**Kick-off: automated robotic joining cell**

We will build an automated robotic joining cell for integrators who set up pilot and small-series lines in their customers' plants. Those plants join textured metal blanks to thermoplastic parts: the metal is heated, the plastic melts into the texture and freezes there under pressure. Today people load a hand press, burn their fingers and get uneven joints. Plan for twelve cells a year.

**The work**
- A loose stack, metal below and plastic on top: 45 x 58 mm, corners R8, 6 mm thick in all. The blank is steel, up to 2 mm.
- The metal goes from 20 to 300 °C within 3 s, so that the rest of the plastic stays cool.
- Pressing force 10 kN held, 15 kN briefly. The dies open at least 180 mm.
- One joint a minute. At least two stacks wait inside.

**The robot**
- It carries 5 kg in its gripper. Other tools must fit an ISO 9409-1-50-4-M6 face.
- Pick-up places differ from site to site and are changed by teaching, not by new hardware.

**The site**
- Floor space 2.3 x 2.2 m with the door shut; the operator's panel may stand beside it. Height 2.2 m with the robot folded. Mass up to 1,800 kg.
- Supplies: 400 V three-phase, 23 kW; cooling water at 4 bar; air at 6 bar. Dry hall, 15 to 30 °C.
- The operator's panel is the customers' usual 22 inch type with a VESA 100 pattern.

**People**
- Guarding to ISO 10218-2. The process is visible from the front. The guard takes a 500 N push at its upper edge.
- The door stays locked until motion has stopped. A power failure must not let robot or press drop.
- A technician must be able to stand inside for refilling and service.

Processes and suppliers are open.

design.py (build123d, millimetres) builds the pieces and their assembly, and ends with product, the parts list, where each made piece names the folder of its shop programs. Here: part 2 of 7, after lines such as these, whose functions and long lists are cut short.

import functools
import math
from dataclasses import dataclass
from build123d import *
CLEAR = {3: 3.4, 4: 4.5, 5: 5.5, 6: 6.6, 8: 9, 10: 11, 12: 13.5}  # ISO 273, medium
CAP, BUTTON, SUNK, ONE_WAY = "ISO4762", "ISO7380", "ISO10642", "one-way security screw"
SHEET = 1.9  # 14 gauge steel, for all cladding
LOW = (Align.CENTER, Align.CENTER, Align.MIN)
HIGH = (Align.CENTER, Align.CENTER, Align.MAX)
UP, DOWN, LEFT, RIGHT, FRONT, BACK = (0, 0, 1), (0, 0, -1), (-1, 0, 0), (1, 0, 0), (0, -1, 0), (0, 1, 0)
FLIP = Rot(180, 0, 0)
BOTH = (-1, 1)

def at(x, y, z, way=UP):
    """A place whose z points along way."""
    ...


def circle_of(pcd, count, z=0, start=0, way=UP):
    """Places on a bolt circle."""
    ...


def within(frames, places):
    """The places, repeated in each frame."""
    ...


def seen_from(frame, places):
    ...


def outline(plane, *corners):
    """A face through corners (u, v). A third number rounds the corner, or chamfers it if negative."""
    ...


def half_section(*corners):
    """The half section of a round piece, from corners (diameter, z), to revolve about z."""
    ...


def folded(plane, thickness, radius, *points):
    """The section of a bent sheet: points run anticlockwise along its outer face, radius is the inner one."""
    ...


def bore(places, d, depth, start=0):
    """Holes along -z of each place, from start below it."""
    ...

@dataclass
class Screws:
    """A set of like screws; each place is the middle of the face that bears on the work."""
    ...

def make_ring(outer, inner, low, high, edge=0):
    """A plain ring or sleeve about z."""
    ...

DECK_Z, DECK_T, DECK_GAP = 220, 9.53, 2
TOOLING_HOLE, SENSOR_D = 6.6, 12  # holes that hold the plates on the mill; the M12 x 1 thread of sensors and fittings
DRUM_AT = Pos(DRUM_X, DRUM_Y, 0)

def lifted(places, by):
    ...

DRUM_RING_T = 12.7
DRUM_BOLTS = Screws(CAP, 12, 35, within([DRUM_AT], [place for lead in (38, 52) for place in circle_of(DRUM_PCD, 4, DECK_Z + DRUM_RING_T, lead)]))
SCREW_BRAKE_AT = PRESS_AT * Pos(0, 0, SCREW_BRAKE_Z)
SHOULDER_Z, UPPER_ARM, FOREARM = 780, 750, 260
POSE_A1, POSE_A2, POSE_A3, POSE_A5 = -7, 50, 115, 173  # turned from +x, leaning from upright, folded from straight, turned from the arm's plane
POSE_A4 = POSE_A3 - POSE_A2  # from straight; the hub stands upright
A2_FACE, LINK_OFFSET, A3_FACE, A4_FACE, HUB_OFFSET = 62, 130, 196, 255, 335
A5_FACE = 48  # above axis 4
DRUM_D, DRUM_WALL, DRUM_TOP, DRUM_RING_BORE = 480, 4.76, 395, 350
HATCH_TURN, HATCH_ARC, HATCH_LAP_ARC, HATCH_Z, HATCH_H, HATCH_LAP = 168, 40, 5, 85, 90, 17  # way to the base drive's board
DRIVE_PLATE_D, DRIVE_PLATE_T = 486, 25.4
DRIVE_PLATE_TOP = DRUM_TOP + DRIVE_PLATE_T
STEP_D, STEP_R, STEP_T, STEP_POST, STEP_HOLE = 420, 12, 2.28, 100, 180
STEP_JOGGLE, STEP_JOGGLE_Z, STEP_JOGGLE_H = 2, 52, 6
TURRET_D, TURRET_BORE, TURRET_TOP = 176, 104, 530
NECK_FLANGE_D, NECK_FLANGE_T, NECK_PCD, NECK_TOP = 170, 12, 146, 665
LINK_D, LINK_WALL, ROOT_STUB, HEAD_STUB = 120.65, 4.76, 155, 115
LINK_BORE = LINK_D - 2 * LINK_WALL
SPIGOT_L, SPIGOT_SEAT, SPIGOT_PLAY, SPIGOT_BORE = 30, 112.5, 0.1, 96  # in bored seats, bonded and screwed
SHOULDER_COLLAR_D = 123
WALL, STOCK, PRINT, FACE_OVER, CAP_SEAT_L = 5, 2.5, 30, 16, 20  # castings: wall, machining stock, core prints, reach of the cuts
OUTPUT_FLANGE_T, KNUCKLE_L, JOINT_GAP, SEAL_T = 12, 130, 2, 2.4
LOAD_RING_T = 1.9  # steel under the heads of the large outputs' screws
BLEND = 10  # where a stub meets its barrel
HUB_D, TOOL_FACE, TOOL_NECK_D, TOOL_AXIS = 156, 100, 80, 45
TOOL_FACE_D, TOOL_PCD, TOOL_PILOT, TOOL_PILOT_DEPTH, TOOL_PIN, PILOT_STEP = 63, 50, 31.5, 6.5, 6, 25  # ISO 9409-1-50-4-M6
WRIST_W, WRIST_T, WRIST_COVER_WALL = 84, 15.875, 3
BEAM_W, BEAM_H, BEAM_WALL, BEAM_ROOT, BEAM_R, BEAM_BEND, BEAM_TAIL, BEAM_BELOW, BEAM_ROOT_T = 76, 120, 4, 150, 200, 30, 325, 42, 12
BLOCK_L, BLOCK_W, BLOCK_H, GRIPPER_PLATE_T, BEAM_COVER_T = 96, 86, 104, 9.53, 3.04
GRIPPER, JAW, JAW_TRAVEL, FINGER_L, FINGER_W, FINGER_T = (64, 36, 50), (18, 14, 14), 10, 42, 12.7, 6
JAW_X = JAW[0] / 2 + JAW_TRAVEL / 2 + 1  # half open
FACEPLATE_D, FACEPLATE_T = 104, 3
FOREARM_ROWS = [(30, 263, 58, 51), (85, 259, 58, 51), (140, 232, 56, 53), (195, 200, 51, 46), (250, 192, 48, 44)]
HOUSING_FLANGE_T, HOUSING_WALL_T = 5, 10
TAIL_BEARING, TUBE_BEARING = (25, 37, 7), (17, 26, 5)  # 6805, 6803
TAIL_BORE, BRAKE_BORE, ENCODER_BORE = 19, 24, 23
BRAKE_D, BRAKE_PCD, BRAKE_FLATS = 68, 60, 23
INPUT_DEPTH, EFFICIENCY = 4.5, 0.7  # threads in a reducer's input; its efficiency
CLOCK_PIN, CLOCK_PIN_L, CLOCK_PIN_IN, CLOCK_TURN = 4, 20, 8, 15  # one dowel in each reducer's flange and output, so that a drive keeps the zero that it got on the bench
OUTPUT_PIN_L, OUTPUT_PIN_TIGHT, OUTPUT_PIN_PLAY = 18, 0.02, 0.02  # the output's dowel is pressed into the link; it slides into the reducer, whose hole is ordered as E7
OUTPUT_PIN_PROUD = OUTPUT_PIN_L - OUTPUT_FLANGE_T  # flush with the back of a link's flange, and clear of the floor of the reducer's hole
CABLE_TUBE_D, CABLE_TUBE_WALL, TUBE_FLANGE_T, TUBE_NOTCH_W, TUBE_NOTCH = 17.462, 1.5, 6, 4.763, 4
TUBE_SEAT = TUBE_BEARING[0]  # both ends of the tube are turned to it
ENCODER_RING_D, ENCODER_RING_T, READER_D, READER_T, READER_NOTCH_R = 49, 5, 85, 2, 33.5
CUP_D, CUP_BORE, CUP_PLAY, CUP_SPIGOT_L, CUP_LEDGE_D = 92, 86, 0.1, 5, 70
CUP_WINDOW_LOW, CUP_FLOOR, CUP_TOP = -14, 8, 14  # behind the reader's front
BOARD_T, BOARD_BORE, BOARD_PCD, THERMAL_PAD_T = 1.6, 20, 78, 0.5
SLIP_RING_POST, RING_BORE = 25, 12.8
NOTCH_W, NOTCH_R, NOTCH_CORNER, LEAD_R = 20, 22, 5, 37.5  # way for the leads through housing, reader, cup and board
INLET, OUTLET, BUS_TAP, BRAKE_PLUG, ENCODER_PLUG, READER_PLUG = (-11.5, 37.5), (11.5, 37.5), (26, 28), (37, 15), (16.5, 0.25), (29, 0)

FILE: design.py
@dataclass(frozen=True)
class Drive:
    """A hollow strain wave unit with its frameless motor. z = 0 is the seat of the unit's flange, the output looks up.."""

    label: str
    size: int
    ratio: int
    rated: int  # the reducer's, N m
    peak: int  # at the joint, as the board limits the current
    flange_d: int
    flange_t: int
    pcd: int
    screw: int
    body_d: int
    depth: float
    face: int
    input_end: float
    bore: int
    shaft_d: int
    output_d: int
    output_pcd: int
    input_d: int
    input_pcd: float
    input_screw: int
    stator_d: int
    stack: int
    winding: float
    gap_d: int
    rotor_bore: int
    rotor_seat: int  # length of the shaft's body, which its screws pass
    sleeve_d: int  # the motor housing's pilot in its casting
    seat_t: int  # the casting's tapped ring
    torque: float  # the motor's, all day
    rpm: int
    amps: int
    lead_d: float
    brake: float  # holding torque
    brake_l: int

    rim = property(lambda self: self.face - JOINT_GAP)
    output_depth = property(lambda self: 1.5 * self.screw)  # of the output's threads
    pilot = property(lambda self: self.shaft_d + 12)  # the tube flange, which centres the next link
    stack_top = property(lambda self: self.input_end - 3)
    shaft_back = property(lambda self: self.input_end - self.rotor_seat)
    wall = property(lambda self: self.shaft_back - 7)
    back = property(lambda self: self.wall - HOUSING_WALL_T)
    reader_post = property(lambda self: self.brake_l + 7)
    reader = property(lambda self: self.back - self.reader_post)
    cup_top = property(lambda self: self.reader - CUP_TOP)
    board = property(lambda self: self.cup_top - THERMAL_PAD_T)
    tube_end = property(lambda self: self.board - 4)
    holds = property(lambda self: min(self.rated, int(self.torque * self.ratio * EFFICIENCY)))
    speed = property(lambda self: 6 * self.rpm / self.ratio)


LARGE = Drive("Large", 40, 120, 382, 570, 175, 14, 158, 6, 140, 40, 30, -48, 46, 55, 118, 88, 64, 55, 4, 115, 25, 6.5, 87, 72, 31, 146, 14, 4.3, 2400, 28, 7, 9, 38)
MEDIUM = Drive("Medium", 32, 100, 137, 333, 147, 11, 132, 5, 115, 32.5, 25, -39.5, 36, 44, 97, 72, 54, 45, 4, 100, 15, 6, 75, 62, 21, 120, 12, 2.4, 2500, 16, 6, 3.2, 18)
SMALL = Drive("Small", 25, 100, 67, 157, 115, 9, 102, 4, 90, 27.5, 21, -33.5, 29, 35, 76, 57, 42, 35.5, 3, 85, 13, 5.5, 63, 51, 21, 94, 10, 1.4, 3000, 12, 5, 3.2, 18)
DRIVE_SCREWS = 12  # in the unit's flange, and in its output
A4_CLOCK = 180 / DRIVE_SCREWS  # this output is turned by half a pitch, so that the screws' heads clear the wrist's other leg


@dataclass(frozen=True)
class Cap:
    """A turned cap and the end of the barrel that it closes."""

    d: int
    seat: int
    height: int
    end_d: int
    edge: int
    screws: int

    pcd = property(lambda self: (self.d + self.seat) / 2)


SHOULDER_CAP, ELBOW_CAP, WRIST_CAP = Cap(180, 150, 112, 128, 10, 6), Cap(166, 136, 54, 138, 16, 6), Cap(128, 102, 52, 106, 12, 4)
HUB_CAP, REAR_CAP = Cap(HUB_D, 126, 36, 126, 18, 6), Cap(160, 132, 16, 130, 8, 4)
CAP_FLANGE_T, CAP_WALL = 5, 4
# Barrels: diameter at the rim, at the middle and at the cap; length.
SHOULDER_BARREL, HEAD_BARREL = (188, 178, REAR_CAP.d, KNUCKLE_L), (160, 162, REAR_CAP.d, KNUCKLE_L)
ROOT_BARREL, ELBOW_BARREL = (188, 190, SHOULDER_CAP.d, 186), (160, 184, ELBOW_CAP.d, 127)
TIP_BARREL, HUB_BARREL = (128, 129, WRIST_CAP.d, 120), (HUB_D, HUB_D + 1, HUB_D, 120)

# ---------------------------------------------------------------- places and screws of the arm

# In these frames z looks to the arm's front, along the pitch axes, and x runs along the link.
SHOULDER = DRUM_AT * Rot(0, 0, POSE_A1) * Pos(0, 0, SHOULDER_Z) * Rot(90, 0, 0)
UPPER = SHOULDER * Rot(0, 0, 90 - POSE_A2)
ELBOW = UPPER * Pos(UPPER_ARM, 0, 0)
FORE = ELBOW * Rot(0, 0, POSE_A3)
TIP = FORE * Pos(FOREARM, 0, 0)
WRIST = TIP * Rot(0, 0, -90 - POSE_A4)

DRIVES = [LARGE, LARGE, MEDIUM, SMALL, SMALL]
A1_SEAT = Pos(0, 0, DRIVE_PLATE_TOP + HOUSING_FLANGE_T)
A5_SEAT = WRIST * Pos(0, A5_FACE + SMALL.face, HUB_OFFSET) * Rot(90, 0, 0)
CASES = [DRUM_AT * A1_SEAT, UPPER * Pos(0, 0, A2_FACE + LARGE.face) * FLIP, FORE * Pos(0, 0, A3_FACE + MEDIUM.face) * FLIP, TIP * Pos(0, 0, A4_FACE - SMALL.face) * Rot(0, 0, 180), A5_SEAT * Rot(0, 0, POSE_A5)]
OUTPUTS = [DRUM_AT * Rot(0, 0, POSE_A1) * A1_SEAT, SHOULDER * Pos(0, 0, A2_FACE + LARGE.face) * FLIP, ELBOW * Pos(0, 0, A3_FACE + MEDIUM.face) * FLIP, WRIST * Pos(0, 0, A4_FACE - SMALL.face) * Rot(0, 0, A4_CLOCK), A5_SEAT]
FACES = [output * Pos(0, 0, drive.face) for output, drive in zip(OUTPUTS, DRIVES)]


def of_size(frames, drive):
    return [frame for frame, other in zip(frames, DRIVES) if other is drive]


def behind(level, drop=0):
    """For each drive a place at that level of it, looking away from the output."""
    return [case * Pos(0, 0, getattr(drive, level) - drop) * FLIP for case, drive in zip(CASES, DRIVES)]


NECK_AT = DRUM_AT * Rot(0, 0, POSE_A1) * Pos(0, 0, TURRET_TOP)
SHOULDER_AT, HEAD_AT = FACES[1] * Rot(0, 0, 90), FACES[2] * Rot(0, 0, 180)
SHOULDER_STUB = SHOULDER_Z - NECK_TOP
LINK_AT = UPPER * Pos(ROOT_STUB, 0, LINK_OFFSET) * Rot(0, 90, 0)
LINK_L = UPPER_ARM - ROOT_STUB - HEAD_STUB
TIP_IN_FOREARM = CASES[2].inverse() * CASES[3]
CAPS_AT = [case * Pos(0, 0, drive.rim - barrel[3]) * FLIP for case, drive, barrel in zip(CASES[1:], DRIVES[1:], (ROOT_BARREL, ELBOW_BARREL, TIP_BARREL, HUB_BARREL))]
CAPS = [SHOULDER_CAP, ELBOW_CAP, WRIST_CAP, HUB_CAP]
REAR_CAPS_AT = [knuckle * Pos(0, 0, KNUCKLE_L) for knuckle in (SHOULDER_AT, HEAD_AT)]
FACEPLATES_AT = [frame * Pos(0, 0, cap.height) for frame, cap in zip(CAPS_AT[:2], CAPS)]
WRIST_AT = WRIST * Pos(0, 0, A4_FACE)  # z along axis 4, y along axis 5
WRIST_REACH = HUB_OFFSET - A4_FACE
TOOL_FLANGE_AT = CASES[4] * Pos(TOOL_FACE, 0, -TOOL_AXIS) * Rot(0, 90, 0)
BEAM_AT = CASES[4] * Pos(TOOL_FACE, 0, BEAM_BELOW - TOOL_AXIS) * FLIP  # on its underside; x leaves the flange, z is up
BEAM_BENT = Pos(BEAM_ROOT, -BEAM_R, 0) * Rot(0, 0, -BEAM_BEND) * Pos(0, BEAM_R, 0)  # where the bend ends
BLOCK = BEAM_BENT * Pos(BEAM_TAIL + BLOCK_L / 2, 0, 0)
GRIPPER_AT = BEAM_AT * BLOCK * Rot(0, 0, 90)  # the jaws move along its x
JAWS_AT = [GRIPPER_AT * Rot(0, 0, turn) * Pos(JAW_X, 0, 0) for turn in (0, 180)]
BASE_RING_AT = behind("board", BOARD_T + SLIP_RING_POST)[0]
TOOL_RING_AT = CAPS_AT[3] * Pos(0, 0, HUB_CAP.height)
RING_ROTORS_AT = [OUTPUTS[axis] * CASES[axis].inverse() * ring for axis, ring in ((0, BASE_RING_AT), (4, TOOL_RING_AT))]
HATCH_AT = DRUM_AT * Pos(0, 0, DECK_Z + HATCH_Z) * Rot(0, 0, HATCH_TURN)
SERVICE_PLUG_AT = CASES[2] * Rot(0, 0, -147) * at(ELBOW_BARREL[1] / 2, 0, MEDIUM.rim - ELBOW_BARREL[3] / 2, RIGHT)
ELBOW_FITTING_AT = CASES[2] * Rot(0, 0, 65) * at(ELBOW_BARREL[1] / 2, 0, MEDIUM.rim - ELBOW_BARREL[3] / 2, RIGHT)
TIP_FITTING_AT = BEAM_AT * BLOCK * at(BLOCK_L / 2 - 1, 0, 57, RIGHT)
BEAM_FITTING_AT = BEAM_AT * Pos(45, 0, BEAM_H)
STEP_POSTS = within([DRUM_AT], circle_of(300, 4, DRIVE_PLATE_TOP, 15))

PLATE_BOLTS = Screws(CAP, 10, 40, within([DRUM_AT], circle_of(384, 8, DRIVE_PLATE_TOP, 22.5)))
HATCH_SCREWS = Screws(BUTTON, 4, 8, within([HATCH_AT], [Rot(0, 0, u * 16) * at(DRUM_D / 2 + SHEET, 0, v * (HATCH_H + HATCH_LAP) / 2, RIGHT) for u in BOTH for v in BOTH]))
STEP_SCREWS = Screws(BUTTON, 6, 12, lifted(STEP_POSTS, STEP_POST + STEP_T))
NECK_SCREWS = Screws(CAP, 6, 25, within([NECK_AT], circle_of(NECK_PCD, 8, NECK_FLANGE_T, 22.5)))
SPIGOT_SCREWS = Screws(SUNK, 5, 12, within([NECK_AT * Pos(0, 0, NECK_TOP - TURRET_TOP - SPIGOT_L / 2), LINK_AT * Pos(0, 0, SPIGOT_L / 2), LINK_AT * Pos(0, 0, LINK_L - SPIGOT_L / 2)], circle_of(LINK_D, 4, 0, 45, RIGHT)))
FLANGE_SCREWS = {drive: Screws(CAP, drive.screw, length, within(of_size(CASES, drive), circle_of(drive.pcd, DRIVE_SCREWS, drive.flange_t))) for drive, length in ((LARGE, 30), (MEDIUM, 25), (SMALL, 22))}
OUTPUT_SCREWS = {drive: Screws(CAP, drive.screw, length, within(of_size(FACES, drive), circle_of(drive.output_pcd, DRIVE_SCREWS, grip))) for drive, length, grip in ((LARGE, 22, OUTPUT_FLANGE_T + LOAD_RING_T), (MEDIUM, 18, OUTPUT_FLANGE_T), (SMALL, 20, WRIST_T))}
ROTOR_SCREWS = {drive: Screws(CAP, drive.input_screw, drive.rotor_seat + 4, within(of_size(CASES, drive), circle_of(drive.input_pcd, 6, drive.shaft_back, 0, DOWN))) for drive in (LARGE, MEDIUM, SMALL)}
BRAKE_SCREWS = {drive: Screws(CAP, 3, drive.brake_l + 7, within(of_size(behind("back"), drive), circle_of(BRAKE_PCD, 3, drive.brake_l, 30))) for drive in (LARGE, MEDIUM, SMALL)}
SCREW_BRAKE_SCREWS = Screws(CAP, 3, SMALL.brake_l + 7, within([SCREW_BRAKE_AT], circle_of(BRAKE_PCD, 3, SMALL.brake_l, 30)))
POST_CIRCLE, BOARD_CIRCLE = circle_of(BOARD_PCD, 3, 0, 30), circle_of(BOARD_PCD, 3, 0, 90)
CUP_SCREWS = Screws(CAP, 3, 16, within(behind("reader", CUP_TOP - 4), POST_CIRCLE))
BOARD_SCREWS = Screws(CAP, 3, 8, within([BASE_RING_AT * Pos(0, 0, READER_T), *behind("board", BOARD_T)[1:]], BOARD_CIRCLE))
CAP_SCREWS = Screws(CAP, 4, 12, [frame * place for frame, cap in zip(CAPS_AT + REAR_CAPS_AT, CAPS + [REAR_CAP] * 2) for place in circle_of(cap.pcd, cap.screws, CAP_FLANGE_T, 180 / cap.screws)])
FACEPLATE_SCREWS = Screws(BUTTON, 5, 8, lifted(FACEPLATES_AT, FACEPLATE_T))
TOOL_RING_SCREWS = Screws(CAP, 3, 8, within([TOOL_RING_AT], circle_of(36, 3, 4)))
COVER_SCREWS = Screws(BUTTON, 4, 14, within([WRIST_AT], [at(u * (WRIST_W / 2 + 2 * WRIST_COVER_WALL), y, WRIST_T / 2, (u, 0, 0)) for u in BOTH for y in (8, 26)]))
TOOL_SCREWS = Screws(CAP, 6, 22, within([TOOL_FLANGE_AT], circle_of(TOOL_PCD, 4, BEAM_ROOT_T, 45)))
TOOL_PIN_AT = TOOL_FLANGE_AT * Pos(TOOL_PCD / 2, 0, 0)
BEAM_BOSSES = [frame * Pos(0, v * (BEAM_W / 2 - 8), 0) for frame in (Pos(BEAM_ROOT - 40, 0, 0), BEAM_BENT * Pos(BEAM_TAIL - 40, 0, 0)) for v in BOTH]
BLOCK_BOSSES = [BLOCK * Pos(u * (BLOCK_L / 2 - 8), v * (BLOCK_W / 2 - 8), 0) for u in BOTH for v in BOTH]
BEAM_COVER_SCREWS = Screws(BUTTON, 4, 10, within([BEAM_AT], [boss * at(0, 0, -BEAM_COVER_T, DOWN) for boss in BEAM_BOSSES]))
GRIPPER_PLATE_SCREWS = Screws(BUTTON, 4, 18, within([BEAM_AT], [boss * at(0, 0, -GRIPPER_PLATE_T, DOWN) for boss in BLOCK_BOSSES]))
GRIPPER_SCREWS = Screws(BUTTON, 4, 16, within([GRIPPER_AT], [at(u * 20, v * 13.5, -GRIPPER_PLATE_T, DOWN) for u in BOTH for v in BOTH]))
FINGER_SCREWS = Screws(CAP, 3, 12, within(JAWS_AT, [at(x, 0, -JAW[2] - FINGER_T, DOWN) for x in (-5, 2)]))

# ---------------------------------------------------------------- pieces: joint drives


def clock_pin(pcd, z, way=UP):
    """The dowel's place on a drive's bolt circle."""
    return Rot(0, 0, CLOCK_TURN) * at(pcd / 2, 0, z, way)


FLANGE_PINS_AT = [case * clock_pin(drive.pcd, CLOCK_PIN_IN - CLOCK_PIN_L) for case, drive in zip(CASES, DRIVES)]
OUTPUT_PINS_AT = [face * clock_pin(drive.output_pcd, -OUTPUT_PIN_PROUD) for face, drive in zip(FACES, DRIVES)]
FLANGE_PIN_DEPTH = CLOCK_PIN_L - CLOCK_PIN_IN - HOUSING_FLANGE_T + 3


def output_pin_hole(frame, axis, depth=OUTPUT_FLANGE_T):
    """In the link that is screwed to that axis's output, and stands at frame."""
    bore(seen_from(frame, lifted([OUTPUT_PINS_AT[axis]], OUTPUT_PIN_PROUD + depth)), CLOCK_PIN - OUTPUT_PIN_TIGHT, depth)


@functools.cache
def make_reducer_housing(drive):
    with BuildPart() as housing:
        revolve(half_section((drive.shaft_d + 0.9, -drive.depth), (drive.body_d, -drive.depth, -0.8), (drive.body_d, 0), (drive.flange_d, 0), (drive.flange_d, drive.flange_t),
                             (drive.body_d, drive.flange_t), (drive.body_d, drive.face - 1, -0.8), (drive.output_d + 0.9, drive.face - 1), (drive.output_d + 0.9, 2), (drive.shaft_d + 0.9, 2)), Axis.Z)
        bore(circle_of(drive.pcd, DRIVE_SCREWS, drive.flange_t), CLEAR[drive.screw], drive.flange_t)
        bore([clock_pin(drive.pcd, drive.flange_t)], CLOCK_PIN, drive.flange_t)
    return housing.part


@functools.cache
def make_reducer_output(drive):
    """The inner ring of the crossed roller bearing, with the flexspline's flange."""
    with BuildPart() as output:
        revolve(half_section((drive.shaft_d + 0.9, 2.3), (drive.output_d, 2.3), (drive.output_d, drive.face, -0.5), (drive.shaft_d + 5, drive.face),
                             (drive.shaft_d + 5, drive.face - 1), (drive.shaft_d + 0.9, drive.face - 1)), Axis.Z)
        bore(circle_of(drive.output_pcd, DRIVE_SCREWS, drive.face), drive.screw, drive.output_depth)
        bore([clock_pin(drive.output_pcd, drive.face)], CLOCK_PIN + OUTPUT_PIN_PLAY, CLOCK_PIN_IN)
    return output.part


@functools.cache
def make_reducer_input(drive):
    """The hollow shaft with the wave generator."""
    with BuildPart() as shaft:
        revolve(half_section((drive.bore, drive.input_end), (drive.input_d, drive.input_end), (drive.input_d, -drive.depth - 0.4), (drive.shaft_d, -drive.depth - 0.4),
                             (drive.shaft_d, drive.face + 1, -0.5), (drive.bore, drive.face + 1)), Axis.Z)
        bore(circle_of(drive.input_pcd, 6, drive.input_end, 0, DOWN), drive.input_screw, INPUT_DEPTH)
    return shaft.part


@functools.cache
def make_stator(drive):
    top, low, coil = drive.stack_top, drive.stack_top - drive.stack, drive.stator_d - 5
    with BuildPart() as stator:
        revolve(half_section((drive.gap_d, top), (drive.gap_d + 2.6, top), (drive.gap_d + 2.6, top + drive.winding, -1.6), (coil, top + drive.winding, -1.6), (coil, top), (drive.stator_d, top),
                             (drive.stator_d, low), (coil, low), (coil, low - drive.winding, -1.6), (drive.gap_d + 2.6, low - drive.winding, -1.6), (drive.gap_d + 2.6, low), (drive.gap_d, low)), Axis.Z)
    return stator.part


@functools.cache
def make_rotor(drive):
    return make_ring(drive.gap_d - 1.2, drive.rotor_bore, drive.stack_top - drive.stack - 2, drive.stack_top + 2)


@functools.cache
def make_rotor_shaft(drive):
    """Centred on the reducer's input; it carries the rotor, the tail bearing, the brake disc and the motor's encoder ring."""
    front, seat, journal = drive.input_end + 2, drive.rotor_bore - 0.05, TAIL_BEARING[0] - 0.03
    collar, step = drive.stack_top + 2, drive.back - drive.brake_l - 1
    with BuildPart() as shaft:
        revolve(half_section((TAIL_BORE, drive.input_end), (drive.input_d, drive.input_end), (drive.input_d, front, -0.4), (drive.rotor_bore + 5, front), (drive.rotor_bore + 5, collar),
                             (seat, collar), (seat, drive.shaft_back, -0.5), (28, drive.shaft_back), (28, drive.wall), (journal, drive.wall), (journal, drive.wall - TAIL_BEARING[2] - 0.3),
                             (BRAKE_BORE - 0.04, drive.wall - TAIL_BEARING[2] - 1.3), (BRAKE_BORE - 0.04, step + 1), (ENCODER_BORE - 0.04, step), (ENCODER_BORE - 0.04, drive.reader + 1, -0.4), (TAIL_BORE, drive.reader + 1)), Axis.Z)
        bore(circle_of(drive.input_pcd, 6, drive.input_end), CLEAR[drive.input_screw], drive.rotor_seat)
        with Locations(*[(0, v * (BRAKE_FLATS / 2 + 2), drive.back) for v in BOTH]):  # flats for the brake disc
            Box(BRAKE_BORE, 4, drive.reader_post, align=HIGH, mode=Mode.SUBTRACT)
    return shaft.part


@functools.cache
def make_motor_housing(drive):
    seat, shoulder, sleeve = drive.stator_d + 0.05, drive.stack_top - drive.stack, drive.sleeve_d - 0.14
    outer, mouth, floor, bearing = drive.stator_d + 7, -drive.depth - 1, drive.wall - TAIL_BEARING[2] - 0.5, TAIL_BEARING[1] + 0.03
    with BuildPart() as housing:
        revolve(half_section((drive.body_d + 0.02, 0, -0.5), (drive.flange_d, 0), (drive.flange_d, -HOUSING_FLANGE_T, -0.5), (sleeve, -HOUSING_FLANGE_T), (sleeve, mouth - 3, -0.5), (outer, mouth - 3),
                             (outer, drive.back + CUP_SPIGOT_L + 0.5), (CUP_BORE - CUP_PLAY, drive.back + CUP_SPIGOT_L + 0.5), (CUP_BORE - CUP_PLAY, drive.back, -0.5),
                             (33, drive.back), (33, floor), (bearing, floor), (bearing, drive.wall, -0.5), (drive.stator_d - 3, drive.wall),
                             (drive.stator_d - 3, shoulder), (seat, shoulder), (seat, mouth, -0.8), (drive.body_d + 0.02, mouth)), Axis.Z)
        bore(circle_of(drive.pcd, DRIVE_SCREWS), CLEAR[drive.screw], HOUSING_FLANGE_T)
        back = Pos(0, 0, drive.back) * FLIP
        bore(within([back], circle_of(BRAKE_PCD, 3, 0, 30)), 3, HOUSING_WALL_T)
        bore(within([back], POST_CIRCLE), 3, 8)
        bore([Pos(LEAD_R, 0, drive.wall)], drive.lead_d + 1, HOUSING_WALL_T)
        bore([clock_pin(drive.pcd, 0)], CLOCK_PIN + 0.2, HOUSING_FLANGE_T)
    return housing.part


@functools.cache
def make_tube_flange(drive):
    """Bonded on the output round the spinning shaft; its rim centres the next link. z = 0 is the output face."""
    spigot, room = drive.shaft_d + 4.97, drive.shaft_d + 2
    with BuildPart() as flange:
        revolve(half_section((TUBE_SEAT + 0.04, 2), (room, 2), (room, -0.8), (spigot, -0.8), (spigot, 0), (drive.pilot - 0.1, 0), (drive.pilot - 0.1, TUBE_FLANGE_T, -0.8),
                             (26, TUBE_FLANGE_T), (26, OUTPUT_FLANGE_T, -0.5), (TUBE_SEAT + 0.04, OUTPUT_FLANGE_T, -0.5)), Axis.Z)
    return flange.part


@functools.cache
def make_cable_tube(drive):
    """Keeps the cables off the rotor and brings the output's angle back to its encoder; its notches turn a slip ring."""
    inner, ring, flange, top = CABLE_TUBE_D - 2 * CABLE_TUBE_WALL, drive.reader - READER_T - 0.5, drive.face + 2, drive.face + OUTPUT_FLANGE_T
    with BuildPart() as tube:
        revolve(half_section((inner, drive.tube_end), (TUBE_SEAT, drive.tube_end, -0.3), (TUBE_SEAT, ring), (CABLE_TUBE_D, ring), (CABLE_TUBE_D, flange), (TUBE_SEAT, flange), (TUBE_SEAT, top, -0.3), (inner, top)), Axis.Z)
        with Locations((0, 0, drive.tube_end)):
            Box(2 * CABLE_TUBE_D, TUBE_NOTCH_W, TUBE_NOTCH, align=LOW, mode=Mode.SUBTRACT)
    return tube.part


def make_load_ring():
    with BuildPart() as ring:
        add(make_ring(LARGE.output_pcd + 12, LARGE.output_pcd - 12, 0, LOAD_RING_T))
        bore(circle_of(LARGE.output_pcd, DRIVE_SCREWS, LOAD_RING_T), CLEAR[LARGE.screw], LOAD_RING_T)
    return ring.part


def make_tail_bearing_inner():
    return make_ring(28.8, TAIL_BEARING[0], 0, TAIL_BEARING[2])


def make_tail_bearing_outer():
    return make_ring(TAIL_BEARING[1], 29.2, 0, TAIL_BEARING[2], 0.3)


def make_brake(drive):
    """Friction flange, armature and coil, with room for the disc."""
    with BuildPart() as brake:
        revolve(half_section((31, 0), (BRAKE_D, 0), (BRAKE_D, drive.brake_l, -0.6), (31, drive.brake_l), (31, 6.2), (54, 6.2), (54, 2.8), (31, 2.8)), Axis.Z)
        bore(circle_of(BRAKE_PCD, 3, drive.brake_l, 30), CLEAR[3], drive.brake_l)
    return brake.part


def make_brake_disc(drive):
    """It floats on the shaft's flats, between their shoulder and the encoder ring."""
    low, top = 0.3, drive.brake_l + 0.7
    with BuildPart() as disc:
        revolve(half_section((0, low), (30, low), (30, 3), (53, 3), (53, 6), (30, 6), (30, top), (0, top)), Axis.Z)
        with BuildSketch():
            Circle(BRAKE_BORE / 2)
            Rectangle(BRAKE_BORE, BRAKE_FLATS + 0.1, mode=Mode.INTERSECT)
        extrude(amount=top, mode=Mode.SUBTRACT)
    return disc.part


RING_SET_SCREW = (3, 6)
# The set screws' outer ends: the motor's ring is set on the rotor shaft, the output's on the cable tube.
MOTOR_RING_SCREW = at((ENCODER_BORE - 0.04) / 2 + RING_SET_SCREW[1], 0, -(ENCODER_RING_T + 1.5) / 2, RIGHT)
OUTPUT_RING_SCREW = at(-TUBE_SEAT / 2 - RING_SET_SCREW[1], 0, READER_T + 0.5 + ENCODER_RING_T / 2, LEFT)


def encoder_ring(inner, low, high, screw):
    with BuildPart() as ring:
        add(make_ring(ENCODER_RING_D, inner, low, high))
        bore([screw], RING_SET_SCREW[0], ENCODER_RING_D / 2, RING_SET_SCREW[1] + 1 - ENCODER_RING_D / 2)
    return ring.part


def make_motor_encoder_ring():
    return encoder_ring(ENCODER_BORE, -ENCODER_RING_T - 1, -0.5, MOTOR_RING_SCREW)


def make_output_encoder_ring():
    return encoder_ring(TUBE_SEAT + 0.02, READER_T + 0.5, READER_T + 0.5 + ENCODER_RING_T, OUTPUT_RING_SCREW)


def make_tube_bearing_inner():
    return make_ring(19.9, TUBE_BEARING[0], 0, TUBE_BEARING[2])


def make_tube_bearing_outer():
    return make_ring(TUBE_BEARING[1], 20.3, 0, TUBE_BEARING[2], 0.3)


def notch(inner):
    """The way for the leads, from that radius outward."""
    with BuildSketch() as way:
        with Locations((inner, 0)):
            RectangleRounded(CUP_D, NOTCH_W, NOTCH_CORNER, align=(Align.MIN, Align.CENTER))
    return way.sketch


def board_plan(outer=CUP_D, inner=BOARD_BORE, screws=BOARD_CIRCLE, notch_r=NOTCH_R):
    way = notch(notch_r)
    with BuildSketch() as plan:
        Circle(outer / 2)
        Circle(inner / 2, mode=Mode.SUBTRACT)
        with Locations(*screws):
            Circle(1.6, mode=Mode.SUBTRACT)
        add(way, mode=Mode.SUBTRACT)
    return plan.sketch


def make_encoder_reader():
    """One plate with a read head on each face, between the two rings; each head has its own lines."""
    with BuildPart() as reader:
        extrude(board_plan(READER_D, BOARD_BORE, POST_CIRCLE, READER_NOTCH_R), amount=READER_T)
        with Locations((*READER_PLUG, READER_T)):
            Box(6, 12, 4, align=LOW)  # keyed socket
    return reader.part


@functools.cache
def make_tail_cup(drive):
    """Centred on the motor housing and screwed down on the reader. It carries the cable tube's bearing, and leads the board's heat into the housing; z = 0 is the reader's front."""
    rim, seat, bearing = -drive.reader_post - CUP_SPIGOT_L, CUP_TOP - TUBE_BEARING[2], TUBE_BEARING[1] + 0.02
    with BuildPart() as cup:
        revolve(half_section((CUP_BORE, rim, -0.5), (CUP_D, rim), (CUP_D, CUP_TOP), (bearing, CUP_TOP, -0.3), (bearing, seat), (23.5, seat), (23.5, CUP_FLOOR), (CUP_LEDGE_D, CUP_FLOOR),
                             (CUP_LEDGE_D, READER_T), (CUP_BORE, READER_T)), Axis.Z)
        extrude(Pos(0, 0, CUP_TOP) * notch(NOTCH_R), amount=CUP_WINDOW_LOW - CUP_TOP, mode=Mode.SUBTRACT)
        CUP_SCREWS.counterbored(behind("reader")[0], CUP_TOP - READER_T - 4)
        bore(lifted(BOARD_CIRCLE, CUP_TOP), BOARD_SCREWS.d, CUP_TOP - READER_T)
    return cup.part


def make_thermal_pad():
    """Filled silicone; it insulates the board's flat underside."""
    with BuildPart() as pad:
        extrude(board_plan(inner=23), amount=THERMAL_PAD_T)
    return pad.part


def make_drive_board():
    with BuildPart() as board:
        extrude(board_plan(), amount=BOARD_T)
    return board.part


RING_STEM = CABLE_TUBE_D - 2 * CABLE_TUBE_WALL - 0.1  # a slip ring's rotor plugs into the cable tube


def drive_lugs(tube_end):
    """Two lugs on a rotor's stem, in the notches of the tube that ends at that height."""
    with Locations(*[(u * (RING_STEM / 2 + 0.2), 0, tube_end + 1) for u in BOTH]):
        Box(1.4, TUBE_NOTCH_W - 0.2, TUBE_NOTCH + 0.5, align=HIGH)


def make_base_ring_stator():
    with BuildPart() as stator:
        revolve(half_section((21, 0), (CUP_D, 0), (CUP_D, READER_T), (56, READER_T), (56, 55, -2), (0, 55), (0, 48), (21, 48)), Axis.Z)
        bore(lifted(BOARD_CIRCLE, READER_T), CLEAR[3], READER_T)
    return stator.part


def make_base_ring_rotor():
    with BuildPart() as rotor:
        revolve(half_section((RING_BORE, -SLIP_RING_POST - 10), (RING_STEM, -SLIP_RING_POST - 10), (RING_STEM, -2), (20.6, -2), (20.6, 47.8), (0, 47.8), (0, -2), (RING_BORE, -2)), Axis.Z)
        drive_lugs(LARGE.board - BOARD_T - SLIP_RING_POST - LARGE.tube_end)
    return rotor.part


def make_tool_ring_stator():
    with BuildPart() as stator:
        revolve(half_section((14.8, -12), (21.9, -12), (21.9, 0), (44, 0), (44, 4), (18, 4), (18, 58, -2), (0, 58), (0, 40), (14.8, 40)), Axis.Z)
        bore(circle_of(36, 3, 4), CLEAR[3], 4)
    return stator.part


def make_tool_ring_rotor():
    with BuildPart() as rotor:
        revolve(half_section((RING_BORE, -38), (RING_STEM, -38), (RING_STEM, 39.8), (0, 39.8), (0, -14), (RING_BORE, -14)), Axis.Z)
        drive_lugs(SMALL.rim - HUB_BARREL[3] - HUB_CAP.height - SMALL.tube_end)
    return rotor.part


# ---------------------------------------------------------------- pieces: drum and neck


def make_drum_shell():
    """Rolled, and welded down its seam."""
    with BuildPart() as shell:
        add(make_ring(DRUM_D, DRUM_D - 2 * DRUM_WALL, 0, DRUM_TOP - DECK_Z))
        with Locations(Pos(0, 0, HATCH_Z) * Rot(0, 0, HATCH_TURN - HATCH_ARC / 2)):
            add(drum_sector(DRUM_D - 20, DRUM_D + 20, HATCH_H, HATCH_ARC), mode=Mode.SUBTRACT)
        HATCH_SCREWS.tapped(DRUM_AT * Pos(0, 0, DECK_Z), SHEET - 1, DRUM_WALL + 2)
    return shell.part


def drum_sector(inner, outer, height, arc):
    with BuildPart() as sector:
        revolve(half_section((inner, -height / 2), (outer, -height / 2), (outer, height / 2), (inner, height / 2)), Axis.Z, arc)
    return sector.part


HATCH_EDGE_AT = HATCH_AT * Rot(0, 0, -HATCH_ARC / 2 - HATCH_LAP_ARC)


def make_drum_hatch():
    with BuildPart() as hatch:
        add(drum_sector(DRUM_D, DRUM_D + 2 * SHEET, HATCH_H + 2 * HATCH_LAP, HATCH_ARC + 2 * HATCH_LAP_ARC))
        HATCH_SCREWS.passing(HATCH_EDGE_AT, SHEET + 2, -1)
    return hatch.part


def drum_ring():
    return make_ring(DRUM_D - 2 * DRUM_WALL, DRUM_RING_BORE, 0, DRUM_RING_T)


def make_drum_foot():
    with BuildPart() as foot:
        add(drum_ring())
        DRUM_BOLTS.passing(DRUM_AT * Pos(0, 0, DECK_Z), DRUM_RING_T)
    return foot.part


def make_drum_flange():
    with BuildPart() as flange:
        add(drum_ring())
        PLATE_BOLTS.tapped(DRUM_AT * Pos(0, 0, DRUM_TOP - DRUM_RING_T), DRIVE_PLATE_T, DRUM_RING_T)
        bore(seen_from(DRUM_AT * Pos(0, 0, DECK_Z), DRUM_BOLTS.places), 20, DRUM_RING_T)  # the drum's bolts and their driver pass here
    return flange.part


def make_drive_plate():
    """The bright ring of the drum; the base drive hangs in it."""
    frame = DRUM_AT * Pos(0, 0, DRUM_TOP)
    with BuildPart() as plate:
        revolve(half_section((LARGE.sleeve_d, 0), (DRIVE_PLATE_D, 0), (DRIVE_PLATE_D, DRIVE_PLATE_T, -1), (LARGE.sleeve_d, DRIVE_PLATE_T, -1)), Axis.Z)
        bore(circle_of(LARGE.pcd, DRIVE_SCREWS, DRIVE_PLATE_T), LARGE.screw, 16)
        bore([clock_pin(LARGE.pcd, DRIVE_PLATE_T)], CLOCK_PIN, FLANGE_PIN_DEPTH)
        bore(seen_from(frame, STEP_POSTS), 6, 16)
        PLATE_BOLTS.passing(frame, DRIVE_PLATE_T)
    return plate.part


def make_drum_step():
    """Spun cover with a joggle round its wall; z = 0 is the underside of its top, and z runs down to its rim."""
    with BuildPart() as step:
        revolve(folded(Plane.XZ, STEP_T, STEP_R, (STEP_HOLE / 2, -STEP_T), (STEP_D / 2, -STEP_T), (STEP_D / 2, STEP_JOGGLE_Z),
                       (STEP_D / 2 + STEP_JOGGLE, STEP_JOGGLE_Z + STEP_JOGGLE_H), (STEP_D / 2 + STEP_JOGGLE, STEP_POST - 1)), Axis.Z)
        STEP_SCREWS.passing(DRUM_AT * Pos(0, 0, DRIVE_PLATE_TOP + STEP_POST) * FLIP, STEP_T)
    return step.part


def make_turret():
    top = TURRET_TOP - FACES[0].position.Z
    with BuildPart() as turret:
        revolve(half_section((LARGE.pilot, 0, -0.5), (128, 0, -1), (128, top - 50), (TURRET_D, top - 26), (TURRET_D, top, -1), (TURRET_BORE, top, -0.8),
                             (TURRET_BORE, OUTPUT_FLANGE_T), (LARGE.pilot, OUTPUT_FLANGE_T)), Axis.Z)
        bore(circle_of(LARGE.output_pcd, DRIVE_SCREWS, OUTPUT_FLANGE_T), CLEAR[LARGE.screw], OUTPUT_FLANGE_T)
        output_pin_hole(FACES[0], 0)
        NECK_SCREWS.tapped(FACES[0], NECK_FLANGE_T, 18)
    return turret.part


def make_neck():
    top = NECK_TOP - TURRET_TOP
    with BuildPart() as neck:
        revolve(half_section((SPIGOT_BORE, -4), (TURRET_BORE - 0.04, -4, -0.8), (TURRET_BORE - 0.04, 0), (NECK_FLANGE_D, 0), (NECK_FLANGE_D, NECK_FLANGE_T, -1), (LINK_D, NECK_FLANGE_T, 5),
                             (LINK_D, top, -1), (SPIGOT_SEAT, top, -0.8), (SPIGOT_SEAT, top - SPIGOT_L - 1), (SPIGOT_BORE, top - SPIGOT_L - 1)), Axis.Z)
        NECK_SCREWS.passing(NECK_AT, NECK_FLANGE_T)
        SPIGOT_SCREWS.countersunk(NECK_AT, LINK_WALL + 1)
    return neck.part


# ---------------------------------------------------------------- pieces: arm castings
# Each is parted on y = 0. Its skin and its room are those of the raw casting; the room runs out into core prints.

DRAFT, END_DRAFT = math.tan(math.radians(1.3)), 0.04  # the ends of stubs and prints are shallow cones


def barrel_d(barrel, along):
    """A barrel's outer diameter at that distance from its rim."""
    rim, middle, end, length = barrel
    t = along / length
    return rim * (1 - t) * (1 - 2 * t) + 4 * middle * t * (1 - t) + end * t * (2 * t - 1)


def barrel_body(barrel, rim, way):
    """A barrel that runs from z = rim along way, longer than it will be."""
    points = [(barrel_d(barrel, along) / 2, rim + way * along) for along in (-20, barrel[3] / 2, barrel[3] + 20)]
    with BuildPart() as body:
        with BuildSketch(Plane.XZ):
            with BuildLine():
                Bezier(points[0], tuple(2 * b - (a + c) / 2 for a, b, c in zip(*points)), points[2])
                Polyline(points[2], (0, points[2][1]), (0, points[0][1]), points[0])
            make_face()
        revolve(axis=Axis.Z)
    return body.part


def beyond_ends(barrel, rim, way):
    """What lies beyond a barrel's stock, at each end."""
    reach = max(barrel[:3]) / 2 + 8
    ends = [(rim - way * (STOCK - 1), -way), (rim + way * (barrel[3] + STOCK - 1), way)]
    with BuildPart() as beyond:
        for z, out in ends:
            extrude(outline(Plane.YZ, (-reach, z), (0, z + out * DRAFT * reach), (reach, z), (reach, z + out * 40), (-reach, z + out * 40)), amount=reach, both=True)
    return beyond.part


def along_x(z, *corners):
    """A round body about the line along x at that height, from corners (diameter, x)."""
    with BuildPart() as body:
        revolve(outline(Plane.XZ, *[(corner[1], z + corner[0] / 2, *corner[2:]) for corner in corners]), Axis((0, 0, z), RIGHT))
    return body.part


def blended(barrels, stub, radius):
    """Barrels and a stub as one body, with a fillet where they meet."""
    with BuildPart() as body:
        add(barrels)
        add(stub)
        fillet(body.edges(Select.NEW), radius)
    return body.part


def print_end(d, z, out):
    return [(d, z), (0, z + out * END_DRAFT * d / 2)]


def cap_end(barrel, cap, end, way):
    """The room's corners from a barrel's wall, past the lip that takes the cap's screws, out into the print."""
    inner = lambda back: barrel_d(barrel, barrel[3] - back) - 2 * WALL
    return [(inner(22), end - way * 22), (cap.seat - 2 * STOCK, end - way * 11, 3), *print_end(cap.seat - 2 * STOCK, end + way * PRINT, way)]

def socket_room(drive, barrel, cap):
    """The room in a barrel that holds a drive: mouth, tapped seat ring, motor room."""
    inner = lambda z: barrel_d(barrel, drive.rim - z) - 2 * WALL
    top, low, end = STOCK - HOUSING_FLANGE_T, -HOUSING_FLANGE_T - drive.seat_t, drive.rim - barrel[3]
    with BuildPart() as room:
        revolve(half_section(*print_end(inner(drive.rim), drive.rim + PRINT, 1)[::-1], (inner(drive.rim) + 0.01, drive.rim - 2), (inner(top), top + 1, 3), (drive.sleeve_d - 2 * STOCK, top - 0.5),
                             (drive.sleeve_d - 2 * STOCK, low + 1, 2), (inner(low), low - 1, 4), (inner((low + end) / 2), (low + end) / 2), *cap_end(barrel, cap, end, -1)), Axis.Z)
    return room.part


def knuckle_room(drive, barrel):
    """The room in a barrel that is screwed to a drive's output."""
    inner, floor = lambda z: barrel_d(barrel, z) - 2 * WALL, OUTPUT_FLANGE_T + STOCK - 1
    with BuildPart() as room:
        revolve(half_section(*print_end(drive.pilot - 2 * STOCK, -PRINT, -1)[::-1], (drive.pilot - 2 * STOCK, floor), (drive.output_d - 6, floor + 1), (drive.output_d + 14, 8), (inner(8), 8.5, 4),
                             (inner(KNUCKLE_L / 2), KNUCKLE_L / 2), *cap_end(barrel, REAR_CAP, KNUCKLE_L, 1)), Axis.Z)
    return room.part


def stub_skin(z, shoulder, d=LINK_D):
    end, spigot = shoulder + SPIGOT_L + STOCK - 1, SPIGOT_SEAT + 2 * STOCK - 1
    return along_x(z, (0, 0), (d, 0), (d, shoulder + STOCK - 1), (spigot, shoulder + STOCK + 1, 2), (spigot, end), (0, end + END_DRAFT * SPIGOT_SEAT / 2))


def stub_room(z, start, shoulder):
    return along_x(z, (0, start), (LINK_D - 2 * WALL, start), (LINK_D - 2 * WALL, shoulder - 16), (SPIGOT_BORE, shoulder - 2), *print_end(SPIGOT_BORE, shoulder + SPIGOT_L + PRINT, 1))


def stub_cuts(z, shoulder):
    """What machining takes from a stub: it leaves the spigot and its shoulder."""
    d, end = SPIGOT_SEAT - SPIGOT_PLAY, shoulder + SPIGOT_L
    return along_x(z, (LINK_D + 10, shoulder), (d, shoulder), (d, end - 1), (d - 2, end), (0, end), (0, end + 10), (LINK_D + 10, end + 10))


def cap_cuts(cap, end, way):
    with BuildPart() as cuts:
        revolve(half_section((0, end - way * CAP_SEAT_L), (cap.seat, end - way * CAP_SEAT_L), (cap.seat, end, -0.5), (cap.d + FACE_OVER, end), (cap.d + FACE_OVER, end + way * 12), (0, end + way * 12)), Axis.Z)
        for place in circle_of(cap.pcd, cap.screws, end, 180 / cap.screws, (0, 0, way)):
            with Locations(place):
                Cylinder(2, 10, align=HIGH)
    return cuts.part


def socket_cuts(drive, barrel, cap):
    low = -HOUSING_FLANGE_T - drive.seat_t
    with BuildPart() as cuts:
        revolve(half_section((0, low - 2), (drive.sleeve_d, low - 2), (drive.sleeve_d, -HOUSING_FLANGE_T, -0.8), (drive.flange_d + 2, -HOUSING_FLANGE_T), (drive.flange_d + 2, drive.rim),
                             (barrel[0] + FACE_OVER, drive.rim), (barrel[0] + FACE_OVER, drive.rim + 12), (0, drive.rim + 12)), Axis.Z)
        with Locations(*circle_of(drive.pcd, DRIVE_SCREWS, -HOUSING_FLANGE_T)):
            Cylinder(drive.screw / 2, drive.seat_t + 2, align=HIGH)
        with Locations(clock_pin(drive.pcd, -HOUSING_FLANGE_T)):
            Cylinder(CLOCK_PIN / 2, drive.seat_t + 2, align=HIGH)
        add(cap_cuts(cap, drive.rim - barrel[3], -1))
    return cuts.part


def knuckle_casting(drive, barrel, offset, shoulder, stub_d=LINK_D):
    with BuildPart() as skin:
        add(blended(barrel_body(barrel, 0, 1), stub_skin(offset, shoulder, stub_d), BLEND))
        add(beyond_ends(barrel, 0, 1), mode=Mode.SUBTRACT)
    with BuildPart() as room:
        add(knuckle_room(drive, barrel))
        add(stub_room(offset, drive.output_d / 2 + 2, shoulder))
        add(along_x(offset, (0, 0), (70, 0), (90, drive.output_d / 2 + 3), (0, drive.output_d / 2 + 3)))
    return skin.part, room.part


def make_knuckle(casting, axis, barrel, offset, shoulder, frame):
    drive = DRIVES[axis]
    with BuildPart() as knuckle:
        add(casting[0])
        add(casting[1], mode=Mode.SUBTRACT)
        revolve(half_section((0, -12), (barrel[0] + FACE_OVER, -12), (barrel[0] + FACE_OVER, 0), (drive.pilot, 0, -0.5), (drive.pilot, OUTPUT_FLANGE_T), (drive.output_pcd + 14, OUTPUT_FLANGE_T),
                             (drive.output_pcd + 14, OUTPUT_FLANGE_T + 6), (0, OUTPUT_FLANGE_T + 6)), Axis.Z, mode=Mode.SUBTRACT)
        add(cap_cuts(REAR_CAP, KNUCKLE_L, 1), mode=Mode.SUBTRACT)
        add(stub_cuts(offset, shoulder), mode=Mode.SUBTRACT)
        bore(circle_of(drive.output_pcd, DRIVE_SCREWS, OUTPUT_FLANGE_T), CLEAR[drive.screw], OUTPUT_FLANGE_T)
        output_pin_hole(frame, axis)
        SPIGOT_SCREWS.tapped(frame, LINK_WALL - 1, 10)
    return knuckle.part


@functools.cache
def shoulder_casting():
    return knuckle_casting(LARGE, SHOULDER_BARREL, A2_FACE, SHOULDER_STUB, SHOULDER_COLLAR_D)


def make_shoulder():
    return make_knuckle(shoulder_casting(), 1, SHOULDER_BARREL, A2_FACE, SHOULDER_STUB, SHOULDER_AT)


@functools.cache
def link_head_casting():
    return knuckle_casting(MEDIUM, HEAD_BARREL, A3_FACE - LINK_OFFSET, HEAD_STUB)


def make_link_head():
    return make_knuckle(link_head_casting(), 2, HEAD_BARREL, A3_FACE - LINK_OFFSET, HEAD_STUB, HEAD_AT)


ROOT_STUB_Z = A2_FACE + LARGE.face - LINK_OFFSET


@functools.cache
def link_root_casting():
    with BuildPart() as skin:
        add(blended(barrel_body(ROOT_BARREL, LARGE.rim, -1), stub_skin(ROOT_STUB_Z, ROOT_STUB), BLEND))
        add(beyond_ends(ROOT_BARREL, LARGE.rim, -1), mode=Mode.SUBTRACT)
    with BuildPart() as room:
        add(stub_room(ROOT_STUB_Z, 0, ROOT_STUB))
        Cylinder(ROOT_BARREL[1] / 2 - 2, 60, align=LOW, mode=Mode.SUBTRACT)  # the mouth keeps its wall
        Cylinder(ROOT_BARREL[1] / 2 - 2, HOUSING_FLANGE_T + LARGE.seat_t + 2, align=HIGH, mode=Mode.SUBTRACT)  # and the seat ring bridges the stub
        add(socket_room(LARGE, ROOT_BARREL, SHOULDER_CAP))
    return skin.part, room.part


def make_link_root():
    with BuildPart() as root:
        add(link_root_casting()[0])
        add(link_root_casting()[1], mode=Mode.SUBTRACT)
        add(socket_cuts(LARGE, ROOT_BARREL, SHOULDER_CAP), mode=Mode.SUBTRACT)
        add(stub_cuts(ROOT_STUB_Z, ROOT_STUB), mode=Mode.SUBTRACT)
        SPIGOT_SCREWS.tapped(CASES[1], LINK_WALL - 1, 10)
    return root.part


def make_link():
    seat = SPIGOT_L + 1
    with BuildPart() as link:
        revolve(half_section((LINK_D, 0), (LINK_D, LINK_L), (SPIGOT_SEAT, LINK_L, -0.8), (SPIGOT_SEAT, LINK_L - seat), (LINK_BORE, LINK_L - seat),
                             (LINK_BORE, seat), (SPIGOT_SEAT, seat), (SPIGOT_SEAT, 0, -0.8)), Axis.Z)
        SPIGOT_SCREWS.countersunk(LINK_AT, LINK_WALL + 1)
    return link.part


def forearm_body(wall):
    """The short link leaves the elbow square and swings back behind the wrist."""
    with BuildPart() as body:
        for x, offset, width, thickness in FOREARM_ROWS:
            with BuildSketch(Plane((x, 0, A3_FACE + MEDIUM.face - offset), x_dir=UP, z_dir=RIGHT)):
                Ellipse(thickness - 1.1 * wall, width - wall)
        loft()
    return body.part


@functools.cache
def forearm_casting():
    with BuildPart() as barrels:
        add(barrel_body(ELBOW_BARREL, MEDIUM.rim, -1))
        add(beyond_ends(ELBOW_BARREL, MEDIUM.rim, -1), mode=Mode.SUBTRACT)
        with Locations(TIP_IN_FOREARM):
            add(barrel_body(TIP_BARREL, SMALL.rim, -1))
            add(beyond_ends(TIP_BARREL, SMALL.rim, -1), mode=Mode.SUBTRACT)
    skin = blended(barrels.part, forearm_body(0), 4)
    with BuildPart() as room:
        add(forearm_body(WALL))
        for frame, drive, barrel in ((Location(), MEDIUM, ELBOW_BARREL), (TIP_IN_FOREARM, SMALL, TIP_BARREL)):
            with Locations(frame * Pos(0, 0, -HOUSING_FLANGE_T - drive.seat_t - 2)):  # the seat rings bridge the link's mouths
                Cylinder(barrel_d(barrel, drive.rim + HOUSING_FLANGE_T + drive.seat_t) / 2 - 1, 70, align=LOW, mode=Mode.SUBTRACT)
        add(socket_room(MEDIUM, ELBOW_BARREL, ELBOW_CAP))
        with Locations(TIP_IN_FOREARM):
            add(socket_room(SMALL, TIP_BARREL, WRIST_CAP))
    return skin, room.part


def make_forearm():
    with BuildPart() as forearm:
        add(forearm_casting()[0])
        add(forearm_casting()[1], mode=Mode.SUBTRACT)
        add(socket_cuts(MEDIUM, ELBOW_BARREL, ELBOW_CAP), mode=Mode.SUBTRACT)
        with Locations(TIP_IN_FOREARM):
            add(socket_cuts(SMALL, TIP_BARREL, WRIST_CAP), mode=Mode.SUBTRACT)
        bore(seen_from(CASES[2], [SERVICE_PLUG_AT, ELBOW_FITTING_AT]), SENSOR_D, WALL + 4, -1)
    return forearm.part


@functools.cache
def hub_casting():
    end = TOOL_FACE + STOCK - 1
    with BuildPart() as skin:
        add(blended(barrel_body(HUB_BARREL, SMALL.rim, -1), along_x(-TOOL_AXIS, (0, 0), (TOOL_NECK_D, 0), (TOOL_NECK_D, end - 14), (TOOL_FACE_D, end), (0, end + END_DRAFT * TOOL_FACE_D / 2)), 6))
        add(beyond_ends(HUB_BARREL, SMALL.rim, -1), mode=Mode.SUBTRACT)
    with BuildPart() as room:
        add(socket_room(SMALL, HUB_BARREL, HUB_CAP))
        add(along_x(-TOOL_AXIS, (0, 0), (68, 0), (68, TOOL_FACE - 14, 4), (TOOL_PILOT - 2 * STOCK, TOOL_FACE - 13), *print_end(TOOL_PILOT - 2 * STOCK, TOOL_FACE + PRINT, 1)))
    return skin.part, room.part


def make_hub():
    with BuildPart() as hub:
        add(hub_casting()[0])
        add(hub_casting()[1], mode=Mode.SUBTRACT)
        add(socket_cuts(SMALL, HUB_BARREL, HUB_CAP), mode=Mode.SUBTRACT)
        add(along_x(-TOOL_AXIS, (0, TOOL_FACE - TOOL_PILOT_DEPTH), (TOOL_PILOT, TOOL_FACE - TOOL_PILOT_DEPTH), (TOOL_PILOT, TOOL_FACE, -0.5), (TOOL_NECK_D, TOOL_FACE), (TOOL_NECK_D, TOOL_FACE + 10), (0, TOOL_FACE + 10)), mode=Mode.SUBTRACT)
        TOOL_SCREWS.tapped(CASES[4], BEAM_ROOT_T, 16)
        bore(seen_from(CASES[4], [TOOL_PIN_AT]), TOOL_PIN, 9)
    return hub.part


@functools.cache
def make_cap(cap, hole=0):
    """z = 0 lies on the barrel's end; hole is for the screw of a faceplate or for a slip ring."""
    spigot, bell, inside = cap.seat - 0.05, cap.seat + 4, cap.height - CAP_FLANGE_T
    waist = [(bell, cap.height / 2)] if cap.end_d < bell - 10 else []
    with BuildPart() as part:
        revolve(half_section((spigot, -3, -0.5), (spigot, 0), (cap.d, 0), (cap.d, CAP_FLANGE_T, -1), (bell, CAP_FLANGE_T), *waist, (cap.end_d, cap.height, cap.edge), (0, cap.height),
                             (0, inside), (min(cap.end_d, cap.seat) - 2 * CAP_WALL, inside, cap.edge - CAP_WALL), *[(cap.seat - 5, z) for _, z in waist], (cap.seat - 5, -3)), Axis.Z)
        bore(circle_of(cap.pcd, cap.screws, CAP_FLANGE_T, 180 / cap.screws), CLEAR[4], CAP_FLANGE_T)
        if hole:
            bore([Pos(0, 0, cap.height)], hole, CAP_FLANGE_T)
    return part.part


def make_shoulder_cap():
    return make_cap(SHOULDER_CAP, FACEPLATE_SCREWS.d)


def make_elbow_cap():
    return make_cap(ELBOW_CAP, FACEPLATE_SCREWS.d)


def make_wrist_cap():
    return make_cap(WRIST_CAP)


def make_rear_cap():
    return make_cap(REAR_CAP)


def make_hub_cap():
    with BuildPart() as cap:
        add(make_cap(HUB_CAP, 22))
        TOOL_RING_SCREWS.tapped(CAPS_AT[3], 4, CAP_FLANGE_T)
    return cap.part


def make_faceplate():
    """The bright disc on the shoulder's and the elbow's cap, with a raised middle."""
    with BuildPart() as plate:
        revolve(half_section((CLEAR[5], 0), (FACEPLATE_D, 0), (FACEPLATE_D, FACEPLATE_T - 1, -0.8), (72, FACEPLATE_T - 1), (70, FACEPLATE_T), (CLEAR[5], FACEPLATE_T)), Axis.Z)
    return plate.part


def make_joint_seal(drive, barrel):
    """Felt on a barrel's rim, drawn free; the next link squeezes it by a sixth."""
    return make_ring(barrel[0] - 1, drive.body_d + 2, 0, SEAL_T)


def make_service_plug():
    with BuildPart() as plug:
        with Locations((0, 0, 3)):
            Box(40, 48, 34, align=LOW)
        fillet(plug.edges(), 6)
        Cylinder(9, 3, align=LOW)
        Cylinder(6, 8, align=HIGH)
    return plug.part


def make_fitting():
    with BuildPart() as fitting:
        with BuildSketch():
            RegularPolygon(8, 6, major_radius=False)
        extrude(amount=6)
        revolve(half_section((0, -7), (12, -7), (12, 6), (15, 6), (15, 20, -2), (0, 20)), Axis.Z)
        bore([Pos(0, 0, 20)], 6, 27)
    return fitting.part


# ---------------------------------------------------------------- pieces: wrist and tool

A5_IN_WRIST = WRIST_AT.inverse() * FACES[4]


def make_wrist():
    """An angle between the outputs of axes 4 and 5."""
    half = WRIST_W / 2
    with BuildPart() as wrist:
        extrude(outline(Plane.XY, (-half, A5_FACE), (-half, -half, half - 0.01), (half, -half, half - 0.01), (half, A5_FACE)), amount=WRIST_T, dir=UP)
        extrude(outline(Plane.XZ.offset(-A5_FACE), (-half, 0), (half, 0), (half, WRIST_REACH + half, half - 0.01), (-half, WRIST_REACH + half, half - 0.01)), amount=WRIST_T, dir=FRONT)
        for face in (Location(), A5_IN_WRIST):
            with Locations(face):
                Cylinder(SMALL.pilot / 2, WRIST_T, align=LOW, mode=Mode.SUBTRACT)
                Cone(SMALL.pilot / 2 + 0.5, SMALL.pilot / 2, 0.5, align=LOW, mode=Mode.SUBTRACT)
        OUTPUT_SCREWS[SMALL].passing(WRIST_AT, WRIST_T)
        for axis in (3, 4):
            output_pin_hole(WRIST_AT, axis, WRIST_T)
        COVER_SCREWS.tapped(WRIST_AT, 2 * WRIST_COVER_WALL, 10.5)
    return wrist.part


def wrist_bowl(wall):
    """A cone under the hub that runs into a collar round axis 4."""
    half, top = WRIST_W / 2 + 2 * WRIST_COVER_WALL - wall, A5_FACE
    with BuildPart() as bowl:
        revolve(outline(Plane.XY.offset(WRIST_REACH), (0, top), (0, -half - 2), (half - 4, -half - 2, 36 - wall), (HUB_D / 2 - 3 - 1.1 * wall, top)), Axis((0, 0, WRIST_REACH), BACK))
        extrude(outline(Plane.XY, (-half, top), (-half, -half, half - 0.01), (half, -half, half - 0.01), (half, top)), amount=WRIST_REACH - 2, dir=UP)
    return bowl.part


HOSE_HOLE_AT = at(WRIST_W / 2 + 2 * WRIST_COVER_WALL, 0, WRIST_T + 12, RIGHT)


def make_wrist_cover():
    with BuildPart() as cover:
        add(wrist_bowl(0))
        add(wrist_bowl(WRIST_COVER_WALL), mode=Mode.SUBTRACT)
        with Locations(*seen_from(WRIST_AT, COVER_SCREWS.places)):
            Box(13, 13, 2 * WRIST_COVER_WALL, align=HIGH)
        COVER_SCREWS.passing(WRIST_AT, 2 * WRIST_COVER_WALL)
        bore([HOSE_HOLE_AT], 8, 8, -2)
    return cover.part
